We need a delivery robot for hotels. It takes room-service orders, parcels and towels from reception to the guest's door on its own, riding the lifts. The buyers are hotel groups. They order in large batches, compare offers line by line and look after the robots with their own technicians, so any fuse or control board must come out with hand tools while the robot stands on its wheels. Plan on 3,000 a year. Parts and assembly should stay under €3,000 a robot.

It carries two guests' orders in two separate locked compartments, up to 15 kg in each. One must take a bag 250 mm square and 270 mm tall, the other the same footprint and 190 mm tall. Guests unlock their own on a screen. Half a litre spilled inside mustn't reach the electrics, and a moving door mustn't press on a hand with more than 100 N. Keep the robot within 480 mm wide, 550 mm long and 1.1 m high, and under 65 kg empty, so that it can share a lift with people and two of us can lift it into a van.

It runs indoors on carpet and hard floors at 1 m/s, over 8 mm lift sills and 1:12 ramps, for 8 hours on a charge. It must not run into people or down a staircase. Luggage trolleys will bump it low down; allow 200 N. It needs an emergency stop to ISO 13850, and if it dies, staff must be able to get the orders out and push it away. It charges itself at our existing wall dock: two sprung pins, one above the other, 77 and 99 mm above the floor, standing 15 mm out of the dock's face. They press with 10 N each and give 6 A for a 24 V system. Expect it to park up to 35 mm off centre.

## Design

## What the ramp, the sill and the shift ask for

I budget 50 kg for the empty robot, so 80 kg or 785 N with both orders. A 1:12 ramp pulls it back with 785 × 0.083 = 65 N. An average draw of 75 W over 8 hours takes 600 Wh. The 8 mm sill is the hard case for small wheels, and the 1.1 m height limits where doors can go.

## Two orders in one narrow tower

Two 250 mm bags side by side already need 500 mm, more than the width allowed, so the compartments are stacked. Both are 320 mm wide and deep at the mouth, 315 high above and 235 below. The boards and looms go in a channel behind them.

Drawers lose on balance. With 15 kg run out by 320 mm, a drawer puts 29 N m about the front casters, of the 33 N m that hold the rear of an empty robot down. A hinged door would sweep some 320 mm into the corridor. I choose sliding doors that follow the tower's rounded front.

Sent upward, the upper door would reach 953 + 320 = 1,273 mm, too high. It therefore slides down 320 mm, outside the lower door, and stops at z 250, just above the lidar's slot. The lower door slides up 250 mm behind it. The price is that only one compartment opens at a time.

## Keeping the drive wheels on the floor

The body stands on four 75 mm casters, with two 140 mm hub motors at mid-length for turning on the spot. Rigidly mounted drive wheels fail at the sill: with the front casters up by 8 mm, the axle line rises 8 × 186 / 332 = 4.5 mm and the tyres hang free. Each motor therefore sits on a sprung rocker that lets its wheel fall 11 mm and rise 13.

The spring pushes with 86 N, 85 mm above the pivot; the wheel trails the pivot by 76 mm. That gives 86 × 85 / 76 = 96 N at the tyre, and the rocker's own weight brings it to about 131 N. The pivot lies only 35 mm above the floor, so forward drive adds 35/76 of its push to the tyre's load. At a friction of 0.55, the pair can then push with about 193 N.

## Two small steps in place of one

A 75 mm caster facing an 8 mm edge needs 0.78 of its load as push. The front pair of a loaded robot carries some 320 N, and the drive's push takes about 50 N of that off. That still asks 0.78 × 270 = 211 N: too much. A rigid wheel between each pair of casters, 4 mm off the floor and 20 mm ahead of their treads, meets the sill first. It lifts the body by 4 mm and leaves the casters 4, and each step takes 0.50 × 270 = 135 N, or 4.7 N m a wheel. Set 1 mm higher, it would leave the casters 5 mm, and 0.58 × 270 = 157 N. The motors give 5 N m rated and 9 peak, so the climb takes nearly all of the rating. An empty weight of 65 kg would raise it to 172 N, or 6.0 N m a wheel, which draws on the peak for a moment. Holding on the ramp takes 2.3 N m.

## Braking has less grip than driving

Braking reverses the rocker's help. At the same friction the tyres hold back with about 115 N, so a loaded robot would stop from 1.2 m/s in 0.50 m. Two range sensors under the sill watch the floor 695 mm ahead of the casters for stairs. That margin is thin, so the motor driver limits top speed to the 1 m/s asked for: even 95 kg, the 65 allowed with both orders, then stops in 0.41 m. Down a ramp only 37 N is left at that weight, so the controller must hold speed there to 0.5 m/s, for a stop in about 0.32 m. Less friction would stretch that quickly, so it must be tested on a ramp.

Lidar, a depth camera and sonar watch for people. The rubber safety edge round the nose is for creeping up to 0.1 m/s, not for a crash.

## A door that cannot skew or crush

Each door hangs on ball rails at both sides. Driven at one side only, it would rack. Belts would need idlers and tensioners twice over. I use one worm gearmotor per door on a cross shaft, with a pinion and rack at each end. The worm also locks the door.

The current limit holds torque to 0.7 N m, which at the 15 mm pitch radius is 47 N. The upper door weighs about 24 N, so there is force left to lift it, and it presses downward with about 71 N. Soft sensing edges at sill, threshold and lintel tell the door to back off.

## Carrying the tower without blinding the lidar

Four neck posts stand behind the lidar, on two aluminium beams under the deck. Deck posts take the beams down to the steel bridges over the casters. With about 55 kg of tower and payload leaning ahead of the neck posts, a front post puts some 340 N on its beam: 22 N m, or 28 MPa across the drilled section.

The tower's floor, side frames, bulkhead and roof are aluminium 5052. The two side frames in steel of the same thickness would add about 8 kg. The chassis plates are 4.76 mm steel, thick enough to tap. The side posts that carry the base shells are steel too: 200 N at mid-span gives 92 MPa.

## What €3,000 and 3,000 a year decide

The cost aim settles on direct-drive hub motors without gearboxes, one motor per door, moulded acetal racks, and frame sheets cut by laser and bent, without press tools. Outer shells, doors and compartment liners are injection moulded, which suits their compound shapes and hidden bosses at this volume, and asks for draft everywhere. Round posts and shafts come from bar; mats and gaskets are die-cut. Motors, casters, rails, battery, sensors, computers and the screen are bought.

## Energy, dock and cables

A 25.2 V, 25 Ah pack holds 630 Wh. Two nickel-plated strips, 104 mm long, lie on the back at the dock's pin heights. Looms rise through one window in the tower floor, with a rubber collar round it against spills. No cable moves with a door, and each drive wheel has a slack loop.

## Building and servicing it

The base plate comes first, with wheel modules, bridges and springs, then driver shelf, deck and lid. The tower floor, side frames, door drives, bulkhead and liners follow, then doors, roof and screen, then shells. The battery goes in last, from below.

Six screws free the rear shell and open the power, motion and door boards. Behind the base's rear shell, the motor driver and computer draw out on their shelf.

## Check against the brief

**Size:** met, 476 × 494 × 1,000 mm. **Mass:** to be weighed; 50 kg is the budget, and the pieces may add up to about 57, under 65 either way, with 8 kg left for changes. **Payload:** 15 kg a compartment in the drive and frame sums; to be tested. **Bags:** met; trays are 290 × 298 mm inside, with 288 and 208 mm clear over their rims at the back, where the ceiling is lowest.

**Speed:** 1 m/s on the level, met by 136 rpm on 140 mm wheels; missed down ramps; would the buyer accept 0.5 m/s there? **Ramp torque:** met; even 95 kg takes 932 × 0.083 × 0.07 / 2 = 2.7 N m a wheel, of 5 rated. **Sill:** to be tested. At 65 kg, with half of the 15 kg over budget on the front pair, each step takes 0.50 × (320 + 74 − 50) = 172 N, of the 193 N that the tyres give at a friction of 0.55. At the second step, though, the front already stands 4 mm up and the springs have let out 2.4 mm: the tyres give 178 N, and 177 N is needed. That is no margin, so stronger springs must be worked out, against the tipping they worsen. Wheel springs of 74 N would leave 174 N even at the first step, short of the 179 N then needed. Turning on carpet must be tested too, since the sill wheels cannot swivel. **Running time:** missed as the pack ages: 630 / 75 = 8.4 hours when new, to be tested, but 504 / 75 = 6.7 at 80% of its charge. A new one will fall short too once the wheel brakes draw some 10 W to stay open. It must be 35 Ah: 882 × 0.8 = 706 Wh when worn, or 706 / 85 = 8.3 hours, for 2 kg more. On the same footprint such a pack stands about 140 mm high in place of 100, so its cover and the looms tied on top have to be laid out again. With so little to spare, the 85 W must be measured before the pack is ordered. **Dock:** met for the contacts, with 42 mm of clear strip each side of centre, sunk 8 mm inside the robot's rearmost face, where the pins reach 15; parking and charging to be tested.

**Door force:** 71 N by calculation; to be tested with a moving door. **Spill:** a tray holds 0.8 litres on the level but only about 0.2 on a ramp, where the collar must do the rest; to be tested. **Trolley bump:** met for the side posts' strength, at 92 MPa of the 235 where their steel yields; shells and stability to be tested. **People and stairs:** to be tested. **Emergency stop:** a 40 mm head, 9.5 mm proud, on the back, with two contacts; to be assessed to ISO 13850.

**Dead robot:** the wheels roll freely as long as they have no brakes, and later once these are lifted by hand; a release button opens the doors, and a flat pack needs a 24 V supply at the rescue socket. To be tested. Missed if a door's motor or the door board fails, since the worm then keeps the door shut: each cross shaft needs a coupling that staff can free by hand. **Service:** met for fuses and the tower's boards; to be tested for the motor driver and computer, whose plugs face forward. **Lifts and unlocking:** router and touchscreen are drawn; the link to the lifts and the unlocking software have yet to be written and tried. **Cost:** not costed; the choices above serve it, but parts and assembly must be priced before release.

The worst weakness is tipping. The drive wheels carry 262 N of the empty robot's weight, so a sideways push at the cap lifts one side from (490 − 262) × 150 / 960 = 36 N, and about 75 N may tip it. The base therefore takes all the width allowed but 4 mm for tolerances: with the casters 28 mm further in a side, under a base as narrow as the tower, these pushes would be 29 and about 60 N. Ballast low in the base must do the rest, but even all of the 8 kg left, from which the larger pack and the brakes must also come, adds only 78 × 150 / 960 = 12 N; a tipping test must show whether that is enough. Starts must be ramped at 0.5 m/s², since full torque can lift the nose. Safe standing on a ramp is missed: switched off there, the robot rolls away. The hub motors need spring-applied brakes that hold without power, with a hand release that staff can reach from outside, at extra cost. The base has some 35 mm free outside each hub; whether brakes and release fit has to be worked out. Changing the battery needs a workshop stand.

The model that follows has neither the larger pack, the brakes, the ballast, the stronger wheel springs nor a way to open the doors by hand. All five hold up its release.

design.py (build123d, millimetres) builds the pieces and their assembly, and ends with product, the parts list, where each made piece names the folder of its shop programs. Its other words: bodies: what moves as one, the first standing still; joins: how the copies of a body hold; joints: a tree, each at 0 in the pose drawn; stops: copies that meet at the end of a range; couples: gears, screws, belts and cables; rolls: how it runs on the floor; springs: their two ends; order: each copy with the way it comes from, and how far; show: about six seconds of the product at work; along: threaded on before the wire is fixed; carries: the load of its use; yearly: how many are made in a year; spec: the ratings, loads, sizes and flows of such a product; drives: what moves each axis; tools: tool points with their payload; harnesses: wires and cables with their ends, holds and runs, cut to length. Part 1 of 4:

FILE: design.py
"""Hotel delivery robot: a differential-drive base under a two-bay tower with two sliding doors.

Shells and frame sheets share the robot's origin, on the floor under the middle of the drive axle; the front is -y.
"""
import functools
import math

from build123d import *


X, Y, Z = Vector(1, 0, 0), Vector(0, 1, 0), Vector(0, 0, 1)
SIDES = LEFT, RIGHT = (-1, 1)
HANDS = ("left", "right")
STANDING = (Align.CENTER, Align.CENTER, Align.MIN)


def tan(degrees):
    return math.tan(math.radians(degrees))


# ---------------------------------------------------------------- stock and fasteners
PLATE, FRAME, PANEL, SHEET, BRASS = 4.76, 3.04, 1.9, 1.52, 0.76  # sheet gauges
SKIN, WALL, RIB, PCB = 3, 2.5, 1.3, 1.6  # outer shells, inner mouldings, rib tips, boards
CLEAR = {3: 3.4, 4: 4.5, 5: 5.5, 6: 6.6}  # ISO 273 medium clearance holes
TAP_DRILL = {3: 2.5, 4: 3.3, 5: 4.2, 6: 5}
BOSS_D, PILOT_D, TAPPING_CLEAR = 7, 2.8, 4  # for 3.5 thread-forming screws
GATE_POST_D = 5
SMALL_BOSS_D, SMALL_PILOT_D = 6, 2.3  # for 2.9 thread-forming screws
CLINCH_HOLE, STANDOFF_HOLE, STANDOFF_H, LOW_STANDOFF_H = {3: 4.2, 4: 5.4}, 4.2, 8, 6
STEP_D, STEP_L, LOW_HEAD_SINK = 6, 2.5, 1  # shoulder of the skirt's screws, counterbore of the base shells' screws
BARREL_D, BARREL_HOLE, PANEL_NUT_H = 16, 16.3, 3  # M16 x 1 panel thread

# ---------------------------------------------------------------- outside of the base
BASE_W, BASE_L, BASE_R = 476, 490, 76
BASE_BOTTOM, BASE_TOP, BASE_EDGE_R, BASE_LIP = 45, 226, 10, 6
LID_RIM_Z, SHELL_HOLE = BASE_TOP - 8, 5
BASE_TAPER = 2  # degrees, toward the floor
BASE_DRAFT = 1  # degrees, from the side seams toward both ends
SEAM = 0.5
SKIRT_BOTTOM, SKIRT_INSET, SKIRT_FLANGE = 25, 5.5, 22
EDGE_PROUD = 4  # the front of the black band is a safety edge, which meets a wall before the shell does
EDGE_R = 62  # fuller than the shell's corner, so that it leads shell and cap in a slanting hit too
EDGE_DEPTH, EDGE_GROOVE, EDGE_END_Y, EDGE_LEAD_X = 13, 3, -176, -84
LIGHT_Z, LIGHT_H, LIGHT_X, LIGHT_END_Y, LENS_T = 175, 17, 116, -196, 1.7
FACET_Z, FACET_HALF_W, FACET_SLANT, FACET_DEPTH = (112, 214), 68, 33, 0.7
SONAR_Z, SONAR_D, SONAR_RIM_D, SONAR_FACE_Y = 165, 50, 60, -241.5  # its face lies behind the shell's, which takes the knocks
REAR_SENSOR_Z, REAR_SONAR_X, REAR_SENSOR_FACE_Y, SENSOR_D = 181, 100, 243, 22
EYE_X, EYE_Z, EYE_D = 14, 204, 13
CONTACT_Z, CONTACT_PITCH, CONTACT_FACE_Y = 88, 22, 236.5
STRIP_L, STRIP_W, STRIP_SCREW_X, STRIP_TAB_L = 104, 12, 45, 24  # the tab stands beside a screw, which takes the push of its plug
HOLDER_W, HOLDER_H, HOLDER_SCREW_X = 118, 50, 38
NECK_FRONT_Y, NECK_HALF_W, NECK_STEP_Y, NECK_INSET = -12, 168, 125, 8

# ---------------------------------------------------------------- outside of the tower
CORNER_X, CORNER_Y, TOWER_R = 134, 167, 68  # centres and radius of the corners: 404 x 470
TOWER_BOTTOM, TOWER_TOP, SEAM_Y = 248, 952.5, 182.5
SILL_TOP, SWEEP_R, SWEEP_TOP = 278, 40, 335
UPPER_DOOR_Z, UPPER_DOOR_PROUD, UPPER_DOOR_EDGE_Y = (570, 953), 5.5, -180
LOWER_DOOR_Z, LOWER_DOOR_INSET, LOWER_DOOR_EDGE_Y, LOWER_CORNER_Y = (278, 578), 10, -189, 163
LEDGE_ZS, LEDGE_Y, LEDGE_W = (632, 951), -223.5, 290  # inside the upper door: one meets the threshold when it is shut, the other when it is open
PINCH_W, PINCH_H, SILL_RIM = 7, 4, 1  # soft sensing edges lie wherever a door's edge closes or passes, round both corners
SILL_KERB = 6.5  # closes the gap under the lower liner
SILL_RIM_Z = SILL_TOP - PINCH_H
THRESHOLD_Z, THRESHOLD_INSET = SILL_RIM_Z - SILL_RIM, LOWER_DOOR_INSET - 1
PINCH_LEAD_X, PINCH_LEAD_YS, PINCH_SLOT = -106, {"sill": -230, "threshold": -218.5, "lintel": -235.5}, (12, 4, 1.9)
BAND = [(954, UPPER_DOOR_PROUD), (962, 5.7), (968, 6.5), (972, 8)]  # height, and how far the cap stands out of the tower there
BAND_FLANGE, RIM_Z, HEIGHT = 29, 975, 1000
CROWN_FRONT_Y, CROWN_BACK, CROWN_HALF_W, CROWN_FOOT_W, CROWN_BLEND = -228, [(203, 988), (230, 975)], 130, 158, 25
SCREEN_TILT, SCREEN_Y, SCREEN_WINDOW, SCREEN_BEVEL = 5, -25, (224, 127), 25  # the window frames a 10.1 inch 16:9 display, 223 x 125
SCREEN_CASE, GLASS, VESA = (250, 170, 23.5), (246, 166, 1.5), 75  # the unit's border lies under the cover
GASKET_W, GASKET_T, GASKET_FREE = 7, 1.5, 2
SCREEN_BOSS_XS, SCREEN_FOOT, SCREEN_CRANK, PROP_X, PROP_YS, PROP_W = (52, 112), 18, 12, 66, (-138, 93), 14
ROOF_WINDOW, ROOF_WINDOW_Y = (256, 64), -82  # the screen's lower edge dips into the roof
CAMERA_Y, CAMERA_WINDOW_D = -182, 14
SERVICE_Z, SERVICE_W, SERVICE_H, SPEAKER_X = 872, 150, 80, 114

# ---------------------------------------------------------------- chassis
PLATE_Z, DECK_Z, FLOOR_Z, ROOF_Z = 30, 202, 250, 956  # undersides
PLATE_TOP, DECK_TOP, FLOOR_TOP, ROOF_TOP = PLATE_Z + PLATE, DECK_Z + FRAME, FLOOR_Z + FRAME, ROOF_Z + PANEL
WHEEL_D, WHEEL_W, HUB_D, TRACK, AXLE_D, AXLE_FLATS, AXLE_END_X = 140, 45, 112, 340, 16, 14, 109
AXLE_Z = WHEEL_D / 2
CASTER_X, CASTER_Y, CASTER_D, CASTER_H, CASTER_TRAIL, CASTER_HOLES, CASTER_PLATE = 150, 166, 75, 95, 20, 48, 2.5
CASTER_TOP_W, CASTER_WELL_D = CASTER_HOLES + 14, CASTER_D + 2 * CASTER_TRAIL + 7
SILL_WHEEL_LIFT, SILL_WHEEL_SLOT = 4, (40, 80)  # a raised wheel leads each pair of casters by their trail, and makes an 8 sill two steps of 4
BRIDGE, BRIDGE_Y, BRIDGE_TOP = (404, 78), 159, CASTER_H + PLATE
LEG_W, LEG_FOOT_X, LEG_WEB_X, LEG_TOP_X = 56, 22, 60, 88
LEG_FOOT_HOLES, LEG_TOP_HOLES = ([(x, t * (LEG_W / 2 - 9)) for t in SIDES] for x in (LEG_FOOT_X + 10, LEG_TOP_X - 11))
POST_X, POST_Y, POST_D = 154, 129, 15.875  # the posts stand on the bridges, beside the casters
NECK_POST_X, NECK_POST_YS, NECK_POST_D = 150, (10, 160), 19.05
BEAM_W, BEAM_H, BEAM_END = 25.4, 15.875, 10  # two beams under the deck take the tower's weight to the posts
BEAM_X, BEAM_Z = (POST_X + NECK_POST_X) / 2, DECK_Z - BEAM_H
SIDE_POST_Y, SIDE_POST_W, SIDE_POST_HOLE, SHELL_SCREW_ZS = 88, 24, 28, (75, 175)
# The body stands on four casters. Each drive wheel trails on a sprung rocker whose pivot lies low, so that its own push loads the tyre further
ROCKER_X, PIVOT_Y, PIVOT_Z, PIVOT_D, PIVOT_L, DROOP, BUMP = 122, -76, 35, 10, 45, 8, 10  # degrees: the wheel falls 11 and rises 13
BLOCK_W, BLOCK_H, BLOCK_YS, KEEPER_SCREW_YS, ARM_SCREW_YS = 25.4, 53.975, (-87, 25), (-16, 16), (-78, -56)
AXLE_PINCH = 0.2  # the axle stands out of its slot by this, so the keeper squeezes it
KEEPER_W, KEEPER_YS, KEEPER_T, KEEPER_Z = 24, (-25, 56), 7.94, AXLE_Z + AXLE_D / 2
BLOCK_TOP = KEEPER_Z - AXLE_PINCH
BLOCK_Z = BLOCK_TOP - BLOCK_H
SPRING_D, SPRING_WIRE, SPRING_COILS, SPRING_FREE, SPRING_L = 30, 2.8, 8, 98, 76  # 3.9 N/mm, 86 N as fitted: each tyre carries 131 N
SPRING_Y, SPRING_Z, SPRING_SEAT_W = -109, 120, 32  # its front end, on the caster bridge
GUIDE_D, GUIDE_LAND, GUIDE_TIP_D, GUIDE_L = 23.812, 3, 16, 18
FORK_W, FORK_H, FORK_Z, FORK_YS, FORK_REBATE_Y, FORK_SLOT_Y, FORK_SLOT_R = 44.45, 25.4, 25, (-105, -65), -89, -93, 5  # the slot's corners clear the block with the bump buffer squeezed
FORK_SCREW_X, FORK_SCREW_Y, FORK_PLAY, PIN_PRESS = 15, -97, 0.2, 0.02
BUSH_D, BUSH_L, BUSH_FLANGE_D, BUSH_FLANGE, BUSH_PRESS, BUSH_PLAY = 13, 10, 16, 1.5, 0.04, 0.06
FORK_HOLES = [(-FORK_SCREW_X, FORK_SCREW_Y), (FORK_SCREW_X, FORK_SCREW_Y)]
BUFFER_D, BUFFER_H, BUFFER_STUD, BUFFER_Y = 15, 25, 10, 49.5
TAP_DEPTH, PILOT_DEPTH, LEAD_IN = 15, 18, 0.5
BATTERY, BATTERY_Y, BATTERY_HOLES, BATTERY_PAD, PAD_SQUEEZE = (130, 170, 100), -27, (100, 140), 4, 2
COVER_TOP, COVER_LIP = PLATE_Z + BATTERY[2] + BATTERY_PAD + SHEET, 60
HATCH, HAND_OPENING, PLUG_COVER = (166, 186), (90, 54), (136, 52)  # the pack is screwed to its hatch; its plug has a cover of its own
PLUG_COVER_Y = BATTERY_Y + HATCH[1] / 2 + SEAM + PLUG_COVER[1] / 2
ROUTER, ROUTER_X, ROUTER_Z = (80, 60, 24), 90, 795
DRIVER_SHELF, DRIVER_SHELF_Y, SPACER_X, SPACER_YS, SPACER_L = (404, 100), 165, 194, (150, 188), 20
DRIVER_SHELF_Z = BRIDGE_TOP + SPACER_L
SENSOR_FLANGE_Y, SENSOR_FLANGE_W, SENSOR_FLANGE_H = 228, 232, 37
DRIVER, DRIVER_X, COMPUTER, COMPUTER_X, EAR = (134, 96, 31), -68, (116, 96, 36), 76, 9
# sockets of the bought units: x, z, width, height, depth
RJ45, USB_A = (11.9, 6.9, 13.5), (12.5, 5.1, 12.5)  # IEC 60603-7 and USB type A mouths
DRIVER_PORTS = {"left motor": (-22, 8, 12.2, 6, 6.5), "left encoder": (-22, 21, 18.4, 5, 5), "power": (4, 21, 10.8, 5.8, 6.5), "control": (26, 21, 10.4, 5, 5),
                "right motor": (52, 8, 12.2, 6, 6.5), "right encoder": (52, 21, 18.4, 5, 5)}
COMPUTER_PORTS = {"power": (-48, 22, 8, 6.3, 5.5), "serial": (-32, 22, 8.4, 5, 5), "network": (6, 22, *RJ45),
                  "lidar": (26, 26, *USB_A), "camera": (26, 11, *USB_A)}
BATTERY_PORTS = {"power": (-8, 24, 16.1, 8.8, 8.5), "data": (-32, 24, 8.4, 5, 5)}
ROUTER_PORTS = {"network": (-20, 12, *RJ45), "power": (25, 12, 8, 6.3, 5.5)}
SCREEN_PORTS = {"link": (-22, -6, 13, 6.3, 5.5), "speakers": (10, -6, 10.4, 5, 5), "service": (34, -6, 12.4, 5, 5), "camera": (90, -6, 10.4, 5, 5)}
SMA_D, SMA_L, TIE_MOUNT_H = 6.35, 7, 5
POWER_BOARD, POWER_BOARD_X, MOTION_BOARD, MOTION_BOARD_X, LOW_BOARDS_Z = (140, 94), 52, (90, 76), -72, 402  # on the bulkhead, behind the rear shell
DOOR_BOARD, DOOR_BOARD_Z, BOARD_MARGIN, BOARD_R, BOARD_HOLE = (120, 130), 565, 4.5, 2, 3.2
LIGHT_BOARD, LIGHT_HOLE_PITCH, LIGHT_BOARD_OFFSET = (56, 16), 24, 30  # one on each side of a wing's bend
WING_X, WING_L, WING_TURN = 174, 50, 45
LIDAR_Y, LIDAR_D, LIDAR_HOLES, DECK_FRONT_Y = -148, 66, 64, -192
LIDAR_Z = DECK_Z - SKIN  # it hangs under the deck, and comes out without lifting the tower
NECK_WINDOW, NECK_WINDOW_Y = (228, 140), 142
DECK_WINDOWS = [(0, 96, 228, 52), (-60, 194, 70, 28)]  # x, y, width, length: for the looms, and for the rear sensors' leads
BRACKET_Y, BRACKET_W, BRACKET_FOOT = 224, 96, 25  # outer faces of the nose and contact brackets
NOSE_TAB_X, NOSE_TAB_W, NOSE_TAB_L = 52, 20, 48
CLIFF_X, CLIFF_Y = 64, 218
# Two range sensors under the sill look out through the lidar's slot at the floor 695 ahead of the casters, and outside the tyres' track
FLOOR_SENSOR, FLOOR_SENSOR_HOLES, FLOOR_SENSOR_DIP, FLOOR_SENSOR_SPLAY = (26, 16, 12), [(-17, 0), (17, 0)], 21, 15
FLOOR_TAB_X, FLOOR_TAB_Y, FLOOR_TAB_W, FLOOR_TAB_L, FLOOR_TAB_SEAT = 66, -188, 42, 18, 11

# ---------------------------------------------------------------- tower frame and bays
FRAME_X, FRAME_FRONT_Y, FRAME_REAR_Y, BULKHEAD_Y = 166, -180, 208, 150
FRAME_OUT = FRAME_X + FRAME
BAY_W, BAY_R, BAY_BACK_Y, LINER_DRAFT, LINER_FLANGE_W = 320, 14, 140, 1, 340
BAY_Z, BAY_H = {"lower": 284, "upper": 637}, {"lower": 235, "upper": 315}
BAY_MOUTH_Y = FRAME_FRONT_Y - WALL
SHELF_TOP, BAY_MIDDLE_Y, BEARER, BEARER_FOOT = 632, -25, (250, 264), 20
LINER_PAD, LINER_PAD_FITTED, LINER_PAD_PITCH, UPPER_PAD_Y = (240, 100, 6), 5.7, 156, 20
FASCIA_Z, FASCIA_W, FASCIA_H, FASCIA_DEPTH = 578, 300, 110, 30
TRAY, MAT = (296, 304, 14), (260, 280, 1.5)  # a tray holds 0.8 litres, and its rim keeps a lying can in
HANGERS = [(-12, 660), (-12, 310), (-12, 900), (-165, 278), (-150, 930), (172, 400), (172, 770)]  # y, z of the keyholes
HANGER_SLIDE, HANGER_PLAY, KEYHOLE_D, DATUM_SLOT, RELIEVED_SLOT = 11, 0.25, 13, 5.4, 7  # the first keyhole sets the height; the rest let the shell grow
STUD_COLLAR_D, STUD_COLLAR, STUD_NECK_D, STUD_HEAD_D, STUD_HEAD, STUD_THREAD = 15, 1, 5, 11, 1.5, 10
STIFFENER_W, STIFFENER_ZS, STIFFENER_TAPE = 25, (296, 912), 1  # behind a side shell's front edge, where the door's carrier leaves no room for a hanger
GROMMET_HOLE, GROMMET_BORE, GROMMET_X, ROOF_GROMMET_X, ROOF_GROMMET_Y = 28, 22, 110, 22, 166
TRUNK_Y, TRUNK_WINDOW, COLLAR_W, COLLAR_H = 185, (200, 50, 20), 7, 6
LOOM_XS, LOOM_Y, LOOM_Z = {"nose": -62, "signals": -32, "power": 12, "network": 84}, 142, 305  # each loom is tied on the deck and on the bulkhead
ANTENNA_X, ANTENNA_Y = 110, 175

# ---------------------------------------------------------------- door drives
DOORS = ("lower", "upper")
TRAVEL = {"lower": 250, "upper": 320}
OPENS = {"lower": 1, "upper": -1}  # along z
RAIL_W, RAIL_H, RAIL_L, RAIL_PITCH, RAIL_WEB = 9, 6.5, 500, 20, 3  # MGN9 rail
CARRIAGE_W, CARRIAGE_L, CARRIAGE_H, CARRIAGE_HOLES = 20, 40, 10, (15, 16)  # MGN9H carriage
RAIL_Y = {"lower": -152, "upper": -54}
CARRIAGE_ZS = {"lower": (378, 482), "upper": (732, 846)}
RAIL_SCREWS = {"lower": (3, 5, 9, 12, 17, 21, 24), "upper": (1, 4, 8, 11, 15, 19, 21)}  # holes used, from the bottom
DOWEL_D, DOWEL_L, DOWEL_END = 3, 6, 4  # each rail is pushed against two dowels while it is screwed down
STOP_D = 6
STOP_ZS = {d: (CARRIAGE_ZS[d][0] - (CARRIAGE_L + STOP_D) / 2 + min(0, OPENS[d] * TRAVEL[d]),
               CARRIAGE_ZS[d][1] + (CARRIAGE_L + STOP_D) / 2 + max(0, OPENS[d] * TRAVEL[d])) for d in DOORS}
CARRIER_X = FRAME_OUT + CARRIAGE_H  # inner face
CARRIER_OUT, JOGGLE, JOGGLE_Y = CARRIER_X + SHEET, 9.5, -81
LIP_X = CARRIER_OUT + JOGGLE + 2.5  # edge of the side shells
LOWER_CARRIER_Z, LOWER_CARRIER_H, UPPER_CARRIER_Z, UPPER_ARM_Z = 430, 260, (581, 911), 665
DOOR_BOSS = {"lower": (165, -190, (320, 430, 540)), "upper": (138, -228.5, (685, 788, 891))}  # x, seat y, heights
MODULE, PINION_TEETH, RACK_TEETH, FACE_W, BACKLASH, PRESSURE_ANGLE = 1.5, 20, 72, 8, 0.2, 20
PITCH_R, TOOTH_PITCH = MODULE * PINION_TEETH / 2, MODULE * math.pi
RACK_OFFSET, RACK_SCREW_OFFSET, RACK_SCREW_PITCH, RACK_FLANGE = 26, 10.5, 120, 3  # pitch line from the rail, screws from it
RACK_REACH = 33.5 * TOOTH_PITCH  # from a shut door's rack middle to its pinion
SHAFT_Z, SHAFT_D, JOURNAL_D, SHAFT_HALF, FLAT_DEPTH = LOWER_CARRIER_Z + RACK_REACH, 9.525, 8, 186.5, 1
SHAFT_Y = {d: RAIL_Y[d] + RACK_OFFSET + PITCH_R for d in DOORS}
SHAFT_TURN = {d: math.degrees(TRAVEL[d] / PITCH_R) for d in DOORS}
RACK_Z = {d: SHAFT_Z - OPENS[d] * RACK_REACH for d in DOORS}
BEARING_D, BEARING_W, BEARING_FLANGE_D, BEARING_FLANGE = 16, 5, 18, 1.1  # F688
BEARING_SEAT = BEARING_D - 0.01  # reamed M7, a press fit
END_FLOAT = 0.25  # at each shoulder and clip, for the spread of the bent frames; the set screw fixes the shaft
BEARING_X = FRAME_OUT + BEARING_FLANGE - BEARING_W
SHOULDER_X = BEARING_X - END_FLOAT
PINION_OUT = CARRIER_OUT + RACK_FLANGE
PINION_L = PINION_OUT - FRAME_OUT - BEARING_FLANGE
CLIP_X, CLIP_GROOVE_D, CLIP_GROOVE_W = PINION_OUT + END_FLOAT, 6, 0.8  # DIN 6799 size 6
PINION_FLAT_X, PINION_HUB_D, JOURNAL_PLAY = SHOULDER_X + BEARING_W, 11.1, 0.01
DOOR_TORQUE = 0.7  # N m at the bridge's current limit: with its own weight, a door presses on a hand with less than 75 N
MOTOR_SIDE = {"lower": LEFT, "upper": RIGHT}
MOTOR_EARS, SET_SCREW_X, SET_SCREW_L, MOTOR_FLAT_L = [(-6, -21.5), (-6, 21.5), (24, 0)], 127.5, 6, 12
SWITCH_OFFSET, SWITCH_GAP, SWITCH_L = -19, 1.5, 30  # inductive: each senses the steel carrier across a gap that its nuts set
SWITCH_ZS = {"lower": (542, 568), "upper": (574, 598)}


# ================================================================ places
def pair(x, y, z):
    return [(s * x, y, z) for s in SIDES]


def four(x, y, z):
    return pair(x, -y, z) + pair(x, y, z)


def corners(w, l):
    return [(a * w / 2, b * l / 2) for b in SIDES for a in SIDES]


def board_holes(size):
    return corners(size[0] - 2 * BOARD_MARGIN, size[1] - 2 * BOARD_MARGIN)


def ear_holes(size):
    return corners(size[0] + EAR, size[1] - 2 * EAR)


def facing(points, way):
    """A place at each point, with its z along way."""
    return [Plane(tuple(p), z_dir=way).location for p in points]


def upon(place, points, z=0):
    return [place * Pos(x, y, z) for x, y in points]


def outward(side, x, y, z):
    """A place on one side of the robot: its z points outward and its x to the rear."""
    return Plane((side * x, y, z), x_dir=Y, z_dir=X * side).location


def rearward(x, y, z):
    return Plane((x, y, z), x_dir=-X, z_dir=Y).location


def forward(x, y, z):
    return Plane((x, y, z), x_dir=X, z_dir=-Y).location


def base_inset(z):
    """How far the base's wall has leant in at a height."""
    return (BASE_TOP - z) * tan(BASE_TAPER)


def on_crown(y):
    return Location((0, y, RIM_Z + (y - CROWN_FRONT_Y) * tan(SCREEN_TILT)), (SCREEN_TILT, 0, 0))


def on_bay_floor(bay, y=BAY_MIDDLE_Y):
    return Location((0, y, BAY_Z[bay] + (y - BAY_MOUTH_Y) * tan(LINER_DRAFT)), (LINER_DRAFT, 0, 0))


FLIP = Rot(180, 0, 0)
CASTERS = four(CASTER_X, CASTER_Y, CASTER_H)
SILL_CASTERS = [(0, t * CASTER_Y, CASTER_H) for t in SIDES]
AT_LEGS = [Location((0, t * CASTER_Y, 0), (0, 0, 90 - s * 90)) for t in SIDES for s in SIDES]
AT_ROCKERS = [Pos(s * ROCKER_X, 0, 0) for s in SIDES]
AT_PIVOT = Location((0, PIVOT_Y, PIVOT_Z), (0, 90, 0))  # on a rocker
AT_SPRINGS = [rocker * rearward(0, SPRING_Y, SPRING_Z) for rocker in AT_ROCKERS]
AT_SPRING_ENDS = [place * Pos(0, 0, SPRING_L) * FLIP for place in AT_SPRINGS]
AT_DROOP_STOPS = [rocker * Pos(0, BUFFER_Y, PLATE_TOP) for rocker in AT_ROCKERS]
SIDE_POSTS = [Location((s * (BASE_W / 2 - SIDE_POST_Y * tan(BASE_DRAFT)), t * SIDE_POST_Y, 0), (0, 0, 90 - s * 90 + s * t * BASE_DRAFT)) for t in SIDES for s in SIDES]
SHELL_SCREWS = [Location((-base_inset(z), 0, z), (0, 90 + BASE_TAPER, 0)) * Pos(0, 0, -LOW_HEAD_SINK) for z in SHELL_SCREW_ZS]  # on a side post
AT_SCREEN = on_crown(SCREEN_Y) * Pos(0, 0, -SKIN - GASKET_T - GLASS[2])
SCREEN_HEELS, SCREEN_EDGES = ([(AT_SCREEN * Pos(0, t * (SCREEN_CASE[1] / 2 + 2), rise - SCREEN_CASE[2])).position for t in SIDES]
                              for rise in (0, SCREEN_CRANK))  # where its bracket turns up, and where the feet begin
AT_BEARER = on_bay_floor("lower") * Pos(0, 0, -WALL - LINER_PAD_FITTED)
AT_BATTERY = Pos(0, BATTERY_Y, PLATE_Z)
SPACERS = [(s * SPACER_X, y) for y in SPACER_YS for s in SIDES]
AT_ROUTER = rearward(ROUTER_X, BULKHEAD_Y + PANEL, ROUTER_Z)
AT_SMA_JACKS = facing([(-s * 24, ROUTER[1] / 2, 14) for s in SIDES], Y)  # on the router
AT_ANTENNAS = [Pos(*p) for p in pair(ANTENNA_X, ANTENNA_Y, ROOF_TOP)]
AT_CLIFF_SENSORS = [Pos(*p) * FLIP for p in four(CLIFF_X, CLIFF_Y, PLATE_Z)]
AT_REAR_SENSORS = [rearward(x, SENSOR_FLANGE_Y, REAR_SENSOR_Z) for x in (-REAR_SONAR_X, REAR_SONAR_X, 0)]  # two sonars, then the dock receiver
AT_FLOOR_TABS = [Location((s * FLOOR_TAB_X, FLOOR_TAB_Y, FLOOR_Z), (0, 0, s * FLOOR_SENSOR_SPLAY)) for s in SIDES]
AT_FLOOR_SENSORS = [tab * Rot(90 + FLOOR_SENSOR_DIP, 0, 0) * Pos(0, FLOOR_TAB_SEAT) for tab in AT_FLOOR_TABS]
AT_PINCH_LEADS = {name: Pos(PINCH_LEAD_X, PINCH_LEAD_YS[name], z) * turn for name, z, turn in (("sill", SILL_RIM_Z, Pos()), ("threshold", THRESHOLD_Z, Pos()), ("lintel", ROOF_TOP, FLIP))}
AT_DRIVER = Pos(DRIVER_X, DRIVER_SHELF_Y, DRIVER_SHELF_Z + SHEET)
AT_COMPUTER = Pos(COMPUTER_X, DRIVER_SHELF_Y, DRIVER_SHELF_Z + SHEET)
AT_POWER_BOARD = rearward(POWER_BOARD_X, BULKHEAD_Y + STANDOFF_H, LOW_BOARDS_Z)
AT_MOTION_BOARD = rearward(MOTION_BOARD_X, BULKHEAD_Y + STANDOFF_H, LOW_BOARDS_Z)
AT_DOOR_BOARD = rearward(0, BULKHEAD_Y + STANDOFF_H, DOOR_BOARD_Z)
AT_LIGHT_BOARDS = [forward(s * WING_X, -BRACKET_Y, LIGHT_Z) * Rot(0, s * turn, 0) * Pos(s * t * LIGHT_BOARD_OFFSET, 0, LOW_STANDOFF_H - SHEET)
                   for s in SIDES for t, turn in zip(SIDES, (0, WING_TURN))]
LIGHT_BOARD_HOLES = [(s * LIGHT_HOLE_PITCH / 2, 0) for s in SIDES]
AT_STRIPS = [rearward(0, CONTACT_FACE_Y, CONTACT_Z + s * CONTACT_PITCH / 2) * Rot(0, 0, 90 - s * 90) for s in SIDES]
AT_BUTTONS = {name: rearward(x, FRAME_REAR_Y + SHEET, SERVICE_Z + z)
              for name, x, z in (("stop", 0, 0), ("power", -50, 16), ("release", 50, 16), ("port", 50, -18), ("rescue", -50, -18))}
AT_SPEAKERS = [forward(s * SPEAKER_X, FRAME_REAR_Y, SERVICE_Z) for s in SIDES]
SPEAKER_HOLES, CAMERA_HOLES, EYE_SCREW_X = [(0, -25), (0, 25)], [(-18, -7), (18, -7)], 24
AT_LAMPS = [forward(-85, BAY_BACK_Y - WALL, BAY_Z[d] + BAY_H[d] - 50) for d in DOORS]
AT_GOODS_SENSORS = [forward(85, BAY_BACK_Y - WALL, BAY_Z[d] + 50) for d in DOORS]
AT_RAILS = [outward(s, FRAME_OUT, RAIL_Y[d], STOP_ZS[d][0] + (RAIL_L - RAIL_PITCH) / 2) for d in DOORS for s in SIDES]
AT_DOWELS = [p for rail in AT_RAILS for p in upon(rail, [(-(RAIL_W + DOWEL_D) / 2, t * (RAIL_L / 2 - DOWEL_END)) for t in SIDES], -FRAME)]
AT_CARRIAGES = {d: [outward(s, FRAME_OUT, RAIL_Y[d], z) for s in SIDES for z in CARRIAGE_ZS[d]] for d in DOORS}
AT_RACKS = {d: [outward(s, CARRIER_OUT, RAIL_Y[d] + RACK_OFFSET, RACK_Z[d]) for s in SIDES] for d in DOORS}
RACK_HOLES = [(-RACK_SCREW_OFFSET, k * RACK_SCREW_PITCH) for k in (-1, 0, 1)]
AT_MOTORS = [outward(MOTOR_SIDE[d], FRAME_X, SHAFT_Y[d], SHAFT_Z) for d in DOORS]
AT_SWITCHES = [outward(RIGHT, CARRIER_X - SWITCH_GAP, RAIL_Y[d] + SWITCH_OFFSET, z) for d in DOORS for z in SWITCH_ZS[d]]
AT_GROMMETS = facing(pair(GROMMET_X, BULKHEAD_Y, DOOR_BOARD_Z), Y) + facing(pair(ROOF_GROMMET_X, ROOF_GROMMET_Y, ROOF_Z), Z)


def shaft_ends(x):
    """Places on both ends of both cross shafts: z outward, x toward the flat."""
    return [Plane((s * x, SHAFT_Y[d], SHAFT_Z), x_dir=Z, z_dir=X * s).location for d in DOORS for s in SIDES]


def liner_bosses(bay):
    return [(x, BULKHEAD_Y, BAY_Z[bay] + BAY_H[bay] / 2 + z) for x, z in corners(BAY_W - 60, BAY_H[bay] - 60)]


# Each group of screws: its piece, and the places of the faces under the heads. Holes are drilled from the same places.
# Machine screws and set screws carry a nylon locking patch, which their names leave out
FIX = {
    "skirt": ("Shoulder screw", facing([p for x, y in ((219, -162), (219, -118), (219, 118), (219, 162), (86, 229)) for p in pair(x, y, PLATE_TOP + STEP_L)], Z)),
    "leg feet": ("Screw M5x10", [p for leg in AT_LEGS for p in upon(leg, LEG_FOOT_HOLES, PLATE_TOP + PLATE)]),
    "bridges": ("Screw M5x10", [p for leg in AT_LEGS for p in upon(leg, LEG_TOP_HOLES, BRIDGE_TOP)]),
    **{f"caster {k}": ("Screw M5x8", [p * FLIP for p in upon(Pos(*c), corners(CASTER_HOLES, CASTER_HOLES), -CASTER_PLATE)]) for k, c in enumerate(CASTERS + SILL_CASTERS, 1)},
    "front posts": ("Screw M6x16", facing(pair(POST_X, -POST_Y, CASTER_H), -Z)),
    "rear posts": ("Screw M6x16", facing(pair(POST_X, POST_Y, CASTER_H), -Z)),
    "post tops": ("Screw M6x30", facing(four(POST_X, POST_Y, DECK_TOP), Z)),
    "fixed guides": ("Screw M4x10", [place * Pos(0, 0, -PLATE) * FLIP for place in AT_SPRINGS]),
    **{f"{hand} guide": ("Screw M4x10", [place * Pos(0, 0, -PLATE) * FLIP]) for hand, place in zip(HANDS, AT_SPRING_ENDS)},
    **{f"{hand} keeper": ("Screw M6x20", upon(rocker, [(0, y) for y in KEEPER_SCREW_YS], KEEPER_Z + KEEPER_T)) for hand, rocker in zip(HANDS, AT_ROCKERS)},
    **{f"{hand} arm": ("Screw M6x16", upon(rocker, [(0, y) for y in ARM_SCREW_YS], BLOCK_TOP + PLATE)) for hand, rocker in zip(HANDS, AT_ROCKERS)},
    "forks": ("Screw M6x16", [p * FLIP for rocker in AT_ROCKERS for p in upon(rocker, FORK_HOLES, PLATE_Z)]),
    "side post feet": ("Screw M5x10", [p * Pos(-SIDE_POST_HOLE, 0, PLATE_Z) * FLIP for p in SIDE_POSTS]),
    "side post tops": ("Screw M5x8", [p * Pos(-SIDE_POST_HOLE, 0, DECK_TOP) for p in SIDE_POSTS]),
    "base shells": ("Low head screw", [p * q for p in SIDE_POSTS for q in SHELL_SCREWS]),
    "battery cover": ("Screw M4x6", upon(Pos(0, BATTERY_Y, PLATE_TOP + SHEET), corners(160, 136))),
    "battery": ("Screw M4x8", [p * FLIP for p in upon(AT_BATTERY, corners(*BATTERY_HOLES), -PANEL)]),
    "hatch": ("Screw M4x6", [p * FLIP for p in upon(AT_BATTERY, corners(152, 86), -PANEL)]),
    "plug cover": ("Screw M4x6", facing(pair(60, PLUG_COVER_Y, PLATE_Z - PANEL), -Z)),
    "brackets": ("Screw M4x6", facing(four(34, BRACKET_Y - 17, PLATE_TOP + SHEET), Z)),
    "nose top": ("Screw M4x8", facing(pair(NOSE_TAB_X, NOSE_TAB_L - BRACKET_Y - 8, DECK_TOP), Z)),
    "router": ("Screw M3x6", upon(AT_ROUTER, ear_holes(ROUTER), SKIN)),
    "units": ("Screw M3x6", upon(AT_DRIVER, ear_holes(DRIVER), SKIN) + upon(AT_COMPUTER, ear_holes(COMPUTER), SKIN)),
    "driver shelf": ("Screw M4x8", upon(Pos(), SPACERS, DRIVER_SHELF_Z + SHEET)),
    "light boards": ("Screw M3x6", [p for place in AT_LIGHT_BOARDS for p in upon(place, LIGHT_BOARD_HOLES, PCB)]),
    "depth camera": ("Screw M3x6", facing(pair(EYE_SCREW_X, SHEET - BRACKET_Y, EYE_Z), Y)),
    "contact holder": ("Tapping screw 2.9x9.5", facing(pair(HOLDER_SCREW_X, BRACKET_Y - SHEET, CONTACT_Z), -Y)),
    "strips": ("Tapping screw 2.9x9.5", [p for place in AT_STRIPS for p in upon(place, [(s * STRIP_SCREW_X, 0) for s in SIDES], BRASS)]),
    "lidar": ("Screw M3x8", upon(Pos(0, LIDAR_Y, LIDAR_Z) * FLIP, corners(LIDAR_HOLES, LIDAR_HOLES))),
    "neck feet": ("Screw M6x30", facing([p for y in NECK_POST_YS for p in pair(NECK_POST_X, y, BEAM_Z)], -Z)),
    "neck tops": ("Screw M6x16", facing([p for y in NECK_POST_YS for p in pair(NECK_POST_X, y, FLOOR_TOP + FRAME)], Z)),
    "lid": ("Screw M4x8", facing(pair(110, -176, DECK_TOP + WALL) + pair(136, 200, DECK_TOP + WALL), Z)),
    "sill": ("Tapping screw 3.5x13", facing([(x, -204, FLOOR_Z) for x in (-120, 0, 120)], -Z)),
    "floor sensors": ("Screw M3x6", [p for place in AT_FLOOR_SENSORS for p in upon(place, FLOOR_SENSOR_HOLES, WALL)]),
    "bearer": ("Screw M4x8", upon(Pos(0, BAY_MIDDLE_Y, FLOOR_TOP + SHEET), corners(200, BEARER[1] + BEARER_FOOT + 4))),
    "frame feet": ("Screw M4x8", facing([p for y in (-160, -75, 180) for p in pair(NECK_POST_X, y, FLOOR_TOP + FRAME)], Z)),
    "bulkhead": ("Screw M4x8", [outward(s, FRAME_OUT, BULKHEAD_Y + 14, z) for s in SIDES for z in (290, 590, 920)]),
    "shelf": ("Screw M4x8", [outward(s, FRAME_OUT, y, SHELF_TOP - 9.5) for s in SIDES for y in (-100, 15, 130)]),
    "fascia": ("Tapping screw 3.5x13", facing(pair(90, FRAME_FRONT_Y + SHEET, FASCIA_Z), Y)),
    "rails": ("Cap screw M3x6", [outward(s, FRAME_OUT + RAIL_WEB, RAIL_Y[d], STOP_ZS[d][0] + k * RAIL_PITCH) for s in SIDES for d in DOORS for k in RAIL_SCREWS[d]]),
    "door motors": ("Screw M4x8", [p for place in AT_MOTORS for p in upon(place, MOTOR_EARS, FRAME)]),
    "liners": ("Tapping screw 3.5x9.5", facing([(x, y + PANEL, z) for d in DOORS for x, y, z in liner_bosses(d)], Y)),
    **{f"{d} skin": ("Tapping screw 2.9x9.5", facing([p for z in DOOR_BOSS[d][2] for p in pair(DOOR_BOSS[d][0], DOOR_BOSS[d][1] + SHEET, z)], Y)) for d in DOORS},
    **{f"{d} carriages": ("Screw M3x4", [p for place in AT_CARRIAGES[d] for p in upon(place, corners(*CARRIAGE_HOLES), CARRIAGE_H + SHEET)]) for d in DOORS},
    **{f"{d} racks": ("Screw M3x6", [p for place in AT_RACKS[d] for p in upon(place, RACK_HOLES, RACK_FLANGE)]) for d in DOORS},
    "boards": ("Screw M3x6", [p for place, size in ((AT_POWER_BOARD, POWER_BOARD), (AT_MOTION_BOARD, MOTION_BOARD), (AT_DOOR_BOARD, DOOR_BOARD)) for p in upon(place, board_holes(size), PCB)]),
    "roof": ("Screw M4x10", facing([p for y in (-135, 10, 150) for p in pair(180, y, ROOF_TOP + WALL)], Z)),
    "screen": ("Screw M4x6", [p * FLIP for p in upon(AT_SCREEN, corners(VESA, VESA), -SCREEN_CASE[2] - SHEET)]),
    "screen bracket": ("Tapping screw 3.5x13", facing([p for t, edge in zip(SIDES, SCREEN_EDGES) for x in SCREEN_BOSS_XS for p in pair(x, edge.Y + t * (SCREEN_FOOT - BOSS_D), edge.Z - SHEET)], -Z)),
    "camera": ("Screw M3x6", upon(Pos(0, CAMERA_Y, ROOF_TOP + WALL), CAMERA_HOLES)),
    "top cover": ("Tapping screw 3.5x13", facing(four(194.5, 150, ROOF_Z), -Z)),
    "service panel": ("Screw M4x6", upon(rearward(0, FRAME_REAR_Y + SHEET, SERVICE_Z), corners(300, 60))),
    "speakers": ("Screw M3x6", [p for place in AT_SPEAKERS for p in upon(place, SPEAKER_HOLES, SKIN)]),
    **{f"{hand} hangers": ("Keyhole stud", [outward(s, FRAME_OUT + STUD_COLLAR, y, z) * FLIP for y, z in HANGERS]) for hand, s in zip(HANDS, SIDES)},
    "rear shell": ("Screw M4x8", facing([p for z in (290, 610, 932) for p in pair(150, FRAME_REAR_Y + WALL, z)], Y)),
}


def backs(group, grip, side=None):
    """The far face of the sheet that a group's screws draw up: for all of them, or for those on one side."""
    return [p * Pos(0, 0, -grip) * FLIP for p in FIX[group][1] if side is None or p.position.X * side > 0]


SIDE_FRAMES = ["Left side frame-1", "Right side frame-1"]
CARRIERS = {"lower": ["Lower carrier-1", "Lower carrier-2"], "upper": ["Left upper carrier-1", "Right upper carrier-1"]}
CLINCH_NUTS = {  # by thread and sheet, wherever the sheet is thinner than its screw
    3: {"Bulkhead-1": backs("router", SKIN + PANEL),
        "Driver shelf-1": backs("units", SKIN + SHEET),
        "Deck-1": backs("lidar", SKIN + FRAME),
        **{carrier: backs(f"{d} racks", RACK_FLANGE + SHEET, s) for d in DOORS for carrier, s in zip(CARRIERS[d], SIDES)},
        "Roof-1": backs("camera", WALL + PANEL),
        "Service panel-1": backs("speakers", SKIN + SHEET)},
    4: {"Deck-1": backs("lid", WALL + FRAME),
        "Nose bracket-1": backs("nose top", FRAME + SHEET),
        "Tower floor-1": backs("frame feet", 2 * FRAME) + backs("bearer", SHEET + FRAME),
        **{frame: backs("roof", WALL + PANEL + FRAME, s) + backs("service panel", SHEET + FRAME, s) + backs("rear shell", WALL + FRAME, s) for frame, s in zip(SIDE_FRAMES, SIDES)},
        "Bulkhead-1": backs("bulkhead", FRAME + PANEL),
        "Shelf-1": backs("shelf", FRAME + SHEET)},
}


# ================================================================ features, added to the part being built
def seats(*groups):
    return [place for group in groups for place in FIX[group][1]]


def block(xs, ys, zs, mode=Mode.ADD):
    with Locations((min(xs), min(ys), min(zs))):
        Box(*(abs(b - a) for a, b in (xs, ys, zs)), align=Align.MIN, mode=mode)


def rounds(places, d, z0, z1, mode=Mode.ADD):
    """A cylinder from z0 to z1 on the axis of each place."""
    with Locations(*[place * Pos(0, 0, min(z0, z1)) for place in places]):
        Cylinder(d / 2, abs(z1 - z0), align=STANDING, mode=mode)


def disc(d, z0, z1, mode=Mode.ADD):
    rounds([Pos()], d, z0, z1, mode)


def bore(d, z0, z1):
    disc(d, z0, z1, Mode.SUBTRACT)


def drill(places, d, reach=12):
    rounds(places, d, -reach, reach, Mode.SUBTRACT)


def tapped_holes(places, thread):
    rounds(places, thread, 0, TAP_DEPTH, Mode.SUBTRACT)
    rounds(places, TAP_DRILL[thread], 0, PILOT_DEPTH, Mode.SUBTRACT)


def spots(points):
    return upon(Pos(), points)


def hexagon(across_flats, z0, z1, mode=Mode.ADD):
    with BuildSketch(Plane.XY.offset(z0)) as outline:
        RegularPolygon(across_flats / 2, 6, major_radius=False)
    extrude(outline.sketch, z1 - z0, mode=mode)


def rectangle(place, w, h, r=0):
    with BuildSketch(Plane(place)) as outline:
        RectangleRounded(w, h, r) if r else Rectangle(w, h)
    return outline.sketch


def window(place, w, h, r, reach=8):
    extrude(rectangle(place, w, h, r), reach, both=True, mode=Mode.SUBTRACT)


def polygon(plane, points):
    """A closed outline through points (u, v), or (u, v, corner radius)."""
    turn = sum(a[0] * b[1] - a[1] * b[0] for a, b in zip(points, points[1:] + points[:1]))
    with BuildSketch(plane) as outline:
        Polygon(*[p[:2] for p in (points if turn > 0 else points[::-1])], align=None)
        for u, v, radius in (p for p in points if len(p) == 3):
            fillet(outline.vertices().sort_by_distance((u, v, 0))[0], radius)
    return outline.sketch


def folded(plane, points, t):
    """The section of a bent sheet: one face runs through the points, the metal lies on its left, inside radius t."""
    path = [Vector(*p) for p in points]
    ways = [(b - a).normalized() for a, b in zip(path, path[1:])]
    near, far = [], []
    for point, before, after in zip(path, ways[:1] + ways, ways + ways[-1:]):
        across = point + Z.cross(before + after) * (t / (1 + before.dot(after)))
        turn = before.cross(after).Z
        radii = ((), ()) if abs(turn) < 1e-9 else ((2 * t,), (t,)) if turn > 0 else ((t,), (2 * t,))
        near.append((point.X, point.Y, *radii[0]))
        far.append((across.X, across.Y, *radii[1]))
    return polygon(plane, near + far[::-1])


def setback(t):
    """From a flange's outer face to the edge of the flat that carries it."""
    return 2.5 * t


def flange(corner, out, up, width, height, t):
    """A square flange: corner is the middle of its outer corner line, out the way off the flat, up the way it stands."""
    plane = Plane(corner, x_dir=out, z_dir=out.cross(up))
    extrude(folded(plane, [(-setback(t), 0), (0, 0), (0, height)], t), width / 2, both=True)


def tapered(outline, place, depth, angle, end_r=0):
    """A prism that rises from an outline along the z of its place and narrows by its draft angle."""
    plane = Plane(place)
    with BuildPart() as body:
        extrude(outline, depth, dir=plane.z_dir)
        if angle:
            draft(body.faces().sort_by(Axis(place))[1:-1], plane, angle)
        if end_r > 0:
            fillet(body.faces().sort_by(Axis(place))[-1].edges(), end_r)
    return body.part


def drafted(place, w, h, r, depth, angle, end_r=0):
    return tapered(rectangle(place, w, h, r), place, depth, angle, end_r)


def cones(places, d, length, angle, within=None):
    """Drafted posts that are d across at each place and grow along its z."""
    with BuildPart() as body:
        with Locations(*places):
            Cone(d / 2, d / 2 + length * tan(angle), length, align=STANDING)
        if within:
            add(within, mode=Mode.INTERSECT)
    return body.part


def pilots(places, d, depth, within=None):
    """Drafted core holes for thread-forming screws."""
    add(cones(places, d + 0.1, depth, -0.55, within), mode=Mode.SUBTRACT)


def screw_wells(places, depth, within):
    """Sunk seats for M4 screws, each with a floor one wall thick."""
    add(cones([p * Pos(0, 0, -WALL) for p in places], 14.5, depth, 1.5, within))
    add(cones(places, 10, depth, 1.5), mode=Mode.SUBTRACT)
    drill(places, CLEAR[4], SKIN)


# ================================================================ outer bodies
def base_plan(z, inset=0):
    """The base seen from above: widest at the side seams."""
    w, l = BASE_W / 2 - inset / math.cos(math.radians(BASE_DRAFT)), BASE_L / 2 - inset
    x, r = w - l * tan(BASE_DRAFT), BASE_R - inset
    return polygon(Plane.XY.offset(z), [(w, 0, r), (x, l, r), (-x, l, r), (-w, 0, r), (-x, -l, r), (x, -l, r)])


def tower_plan(z, proud=0, corner_y=CORNER_Y):
    r = TOWER_R + proud
    return rectangle(Pos(0, 0, z), 2 * (CORNER_X + r), 2 * (corner_y + r), r)


@functools.cache
def base_body(inset=0, bottom=BASE_BOTTOM):
    return tapered(base_plan(bottom, inset + base_inset(bottom)), Pos(0, 0, bottom), BASE_TOP - inset - bottom, -BASE_TAPER, BASE_EDGE_R - inset)


@functools.cache
def tower_body(proud, z0, z1, corner_y=CORNER_Y, angle=0):
    return tapered(tower_plan(z0, proud, corner_y), Pos(0, 0, z0), z1 - z0, angle)


def tower_skin(place, zs, proud=0, corner_y=CORNER_Y):
    """The part of the tower's wall that lies beyond a place, its top and bottom edges drafted."""
    add(tower_body(proud, zs[0] - 1, zs[1] + 1, corner_y))
    add(tower_body(proud - SKIN, zs[0] - 2, zs[1] + 2, corner_y), mode=Mode.SUBTRACT)
    add(drafted(place, BASE_L + 10, zs[1] - zs[0], 0, TOWER_R, 0.6), mode=Mode.INTERSECT)


def ribs(places, width, within, clear_of=None):
    """Level ribs that grow from each place out to the wall."""
    with BuildPart() as body:
        for place in places:
            add(drafted(place, width, RIB, 0, 45, -0.5))
        add(within, mode=Mode.INTERSECT)
        if clear_of:
            add(clear_of, mode=Mode.SUBTRACT)
    return body.part


def gussets(places, length, width, within):
    """Ribs that grow along the z of each place, and widen toward its x."""
    with BuildPart() as body:
        for place in places:
            loft([rectangle(place * Pos(w / 2, 0, z), w, RIB + 2 * z * tan(0.55)) for z, w in ((0, BOSS_D / 2 - 0.5), (length, width))], ruled=True)
        add(within, mode=Mode.INTERSECT)
    return body.part


def grille(x, z, w, count):
    for k in range(count):
        window(rearward(x, BASE_L / 2 - 8, z + 7 * (k - (count - 1) / 2)), w, 3, 1.4, 12)


# ================================================================ base shells
@functools.cache
def light_opening(side, grow=0):
    """The light strip's room: it slants at its inner end and wraps round the corner."""
    def outline(y, half):
        x = LIGHT_X - (half - LIGHT_H / 2) * 1.2
        slant = half * tan(FACET_SLANT)
        return polygon(Plane.XZ.offset(-y), [(side * (x - slant), LIGHT_Z - half), (side * BASE_W / 2, LIGHT_Z - half), (side * BASE_W / 2, LIGHT_Z + half), (side * (x + slant), LIGHT_Z + half)])
    depth = 55
    with BuildPart() as body:
        loft([outline(LIGHT_END_Y + grow, LIGHT_H / 2 + grow - 0.5), outline(LIGHT_END_Y - depth, LIGHT_H / 2 + grow - 0.5 + depth * tan(0.8))], ruled=True)
    return body.part


def shell_holes(end, side):
    """Counterbored, so that the screws' heads lie flush"""
    places = [outward(side, BASE_W / 2, end * SIDE_POST_Y, z) for z in SHELL_SCREW_ZS]
    with BuildPart() as holes:
        rounds(places, SHELL_HOLE + 4, -15, 15)
        add(base_body(LOW_HEAD_SINK), mode=Mode.SUBTRACT)
        rounds(places, SHELL_HOLE, -15, 15)
    return holes.part

def base_half(end):
    """One U-shaped half of the base's wall, ribbed inside, with the holes for the side posts."""
    across = forward if end < 0 else rearward
    add(base_body())
    add(base_body(SKIN, BASE_BOTTOM - 1), mode=Mode.SUBTRACT)
    extrude(base_plan(BASE_TOP, BASE_LIP), BASE_EDGE_R, both=True, mode=Mode.SUBTRACT)
    block((-BASE_W, BASE_W), (end * SEAM / 2, -end * BASE_L), (0, HEIGHT), Mode.SUBTRACT)
    add(ribs([across(0, end * 205, z) for z in ((60, 104) if end < 0 else (117, 199))], BASE_W, base_body(SKIN / 2), base_body(BASE_EDGE_R)))
    add([shell_holes(end, s) for s in SIDES], mode=Mode.SUBTRACT)


def make_base_front_shell():
    low, high = FACET_Z
    top_w = FACET_HALF_W + (high - low) * tan(FACET_SLANT)
    with BuildPart() as facet:
        extrude(polygon(Plane.XZ.offset(BASE_L / 2 - 15), [(-FACET_HALF_W, low, 8), (FACET_HALF_W, low, 8), (top_w, high, 2), (-top_w, high, 2)]), 20)
        add(base_body(FACET_DEPTH), mode=Mode.SUBTRACT)
        drill([forward(0, -BASE_L / 2, SONAR_Z)], SONAR_RIM_D)
    with BuildPart() as rebates:
        add([light_opening(s) for s in SIDES])
        add(base_body(LENS_T + 0.05), mode=Mode.SUBTRACT)
    with BuildPart() as shell:
        base_half(-1)
        add(facet.part, mode=Mode.SUBTRACT)
        add([light_opening(s, -2.5) for s in SIDES], mode=Mode.SUBTRACT)
        add(rebates.part, mode=Mode.SUBTRACT)
        drill([forward(0, -BASE_L / 2, SONAR_Z)], SONAR_D + 1)
        drill([forward(s * EYE_X, -BASE_L / 2, EYE_Z) for s in SIDES], EYE_D + 1)
    return shell.part


def make_base_rear_shell():
    with BuildPart() as shell:
        base_half(1)
        window(rearward(0, CONTACT_FACE_Y, CONTACT_Z), HOLDER_W + 1, HOLDER_H + 1, 6)
        for s in SIDES:
            grille(s * 72, 143, 80, 7)
        drill([p * Pos(0, 0, 10) for p in AT_REAR_SENSORS], SENSOR_D + 1)
    return shell.part


def make_diffuser(side):
    """An opal lens, bonded flush into its rebate."""
    with BuildPart() as lens:
        add(base_body())
        add(light_opening(side, -0.15), mode=Mode.INTERSECT)
        add(base_body(LENS_T), mode=Mode.SUBTRACT)
    return lens.part


def make_left_diffuser():
    return make_diffuser(LEFT)


def make_right_diffuser():
    return make_diffuser(RIGHT)


def neck_body(inset, z0, z1, angle):
    """The neck stays behind the lidar's view and widens to the tower's outline at the back."""
    half, step, r = NECK_HALF_W - inset, NECK_STEP_Y + inset, TOWER_R - NECK_INSET - inset
    right = [(half, NECK_FRONT_Y + inset, 20 - inset), (half, step, 8 + inset), (CORNER_X + r, step, 12 - inset), (CORNER_X + r, CORNER_Y + r, r)]
    return tapered(polygon(Plane.XY.offset(z0), right + [(-x, y, k) for x, y, k in right[::-1]]), Pos(0, 0, z0), z1 - z0, angle)


def make_base_lid():
    edge, under, rim = BASE_LIP + SEAM, BASE_TOP - WALL, LID_RIM_Z
    with BuildPart() as lid:
        add(tapered(base_plan(rim, edge), Pos(0, 0, rim), BASE_TOP - rim, 1.5, 1))
        add(tapered(base_plan(rim, edge + 2), Pos(0, 0, rim), under - rim, 1.5), mode=Mode.SUBTRACT)
        add(neck_body(0, BASE_TOP, TOWER_BOTTOM + 1, 1))
        add(neck_body(WALL, BASE_TOP, TOWER_BOTTOM + 2, -1), mode=Mode.SUBTRACT)
        add(cones([Pos(0, 0, TOWER_BOTTOM + 1) * FLIP], GATE_POST_D, TOWER_BOTTOM + 2 - BASE_TOP, 0.6))  # takes the gate
        screw_wells(seats("lid"), BASE_TOP - DECK_TOP - 1, None)
        drill([Pos(0, LIDAR_Y, BASE_TOP)], LIDAR_D + 2, SKIN)
        drill(facing([p for y in NECK_POST_YS for p in pair(NECK_POST_X, y, BASE_TOP)], Z), NECK_POST_D + 2, SKIN)
        window(Pos(0, NECK_WINDOW_Y, BASE_TOP), *NECK_WINDOW, 15, SKIN)
    return lid.part


def nose_band(z0, z1, inset=0):
    """The front of the black band, or what lies an inset behind its face."""
    with BuildPart() as body:
        extrude(rectangle(Pos(0, 0, z0), BASE_W - 2 * (SKIRT_INSET + inset), BASE_L + 2 * (EDGE_PROUD - inset), EDGE_R - inset), z1 - z0)
        block((-BASE_W, BASE_W), (EDGE_END_Y, BASE_L), (0, BASE_TOP), Mode.SUBTRACT)
    return body.part


def make_skirt():
    with BuildPart() as web:
        extrude(base_plan(PLATE_TOP, SKIRT_INSET + 1), SKIN)
        extrude(base_plan(PLATE_TOP, SKIRT_FLANGE), SKIN, mode=Mode.SUBTRACT)
        window(Pos(0, 0, PLATE_TOP), 2 * BASE_W, 2 * SIDE_POST_Y + SIDE_POST_W + 8, 0)  # wheels and side posts
        window(Pos(0, 0, PLATE_TOP), 2 * CLIFF_X + SENSOR_D + 2, 2 * BASE_L, 0)  # contact bracket and cliff sensors
        drill(facing(four(CASTER_X, CASTER_Y, PLATE_TOP), Z), CASTER_WELL_D)
    with BuildPart() as skirt:
        extrude(base_plan(SKIRT_BOTTOM, SKIRT_INSET), BASE_BOTTOM - SEAM - SKIRT_BOTTOM)
        fillet(skirt.faces().sort_by(Axis.Z)[0].edges(), 2)
        extrude(base_plan(SKIRT_BOTTOM, SKIRT_INSET + SKIN), BASE_BOTTOM, mode=Mode.SUBTRACT)
        add(web.part)
        block((-BASE_W, BASE_W), (-BASE_L, EDGE_END_Y + SEAM), (0, BASE_TOP), Mode.SUBTRACT)
        drill(seats("skirt"), STEP_D + 0.2)
    return skirt.part


def make_contact_holder():
    """Carries the charging strips; z = 0 lies on its bracket."""
    depth = CONTACT_FACE_Y - BRACKET_Y
    strip_screws = spots(corners(2 * STRIP_SCREW_X, CONTACT_PITCH))
    own_screws = spots([(s * HOLDER_SCREW_X, 0) for s in SIDES])
    with BuildPart() as holder:
        add(drafted(Pos(), HOLDER_W, HOLDER_H, 6, depth, 1.5, 2))
        add(drafted(Pos(), HOLDER_W - 4, HOLDER_H - 4, 4, depth - WALL, 1.5), mode=Mode.SUBTRACT)
        add(cones(own_screws, SMALL_BOSS_D, depth - 1, 1))
        add(cones([p * Pos(0, 0, 3) for p in strip_screws], SMALL_BOSS_D, depth - 4, 1))
        pilots(own_screws, SMALL_PILOT_D, depth - WALL)
        pilots(strip_screws, SMALL_PILOT_D + 0.1, depth + 1)
        for s in SIDES:
            window(Pos(s * STRIP_SCREW_X, s * (CONTACT_PITCH / 2 + STRIP_W / 2 + 1.3), depth), 7.5, 2.6, 0.5, SKIN)
    return holder.part


# ================================================================ tower shells and doors
def sill_outline(inset, tip, past=0):
    """The sill seen from the side, an inset under its top: it ends at the height tip, and runs past its back."""
    back, top, low = -SEAM_Y - SEAM, SILL_RIM_Z - inset, TOWER_BOTTOM - 6
    riser = back - SKIN + inset
    return polygon(Plane.YZ, [(-BASE_L, low), (back + 0.4 + past, low), (back - 0.5 + past, tip), (riser, tip), (riser - 0.8, top, SWEEP_R + inset), (-BASE_L, top)])


@functools.cache
def sill_body(inset=0):
    """The ledge under the lower door, which sweeps up into the side shells."""
    low = TOWER_BOTTOM - 2 * inset
    with BuildPart() as body:
        add(tower_body(-inset, low, SWEEP_TOP + 5, angle=0.6))
        extrude(sill_outline(inset, SWEEP_TOP - PINCH_H + inset, 4 * inset), BASE_W, both=True, mode=Mode.INTERSECT)
        add(tower_body(1.2 - LOWER_DOOR_INSET + 0.8 * inset, THRESHOLD_Z - inset, SWEEP_TOP + 6, LOWER_CORNER_Y, -0.6), mode=Mode.SUBTRACT)
    return body.part


def lead_slot(name):
    """A drafted slot under a sensing edge, for its lead."""
    add(drafted(AT_PINCH_LEADS[name] * Pos(0, 0, 0.5) * FLIP, *PINCH_SLOT, WALL + 1, 2), mode=Mode.SUBTRACT)


def make_sill():
    feet = backs("sill", FRAME)
    with BuildPart() as sill:
        add(sill_body())
        add(sill_body(WALL), mode=Mode.SUBTRACT)
        add(drafted(Pos(0, BAY_MOUTH_Y - 2, THRESHOLD_Z), LINER_FLANGE_W, 2, 0, SILL_KERB, 1))
        add(cones(feet, BOSS_D, THRESHOLD_Z - FLOOR_TOP - 1.5, 0.6))
        pilots(feet, PILOT_D, THRESHOLD_Z - FLOOR_TOP - WALL)
        lead_slot("sill")
        lead_slot("threshold")
    return sill.part
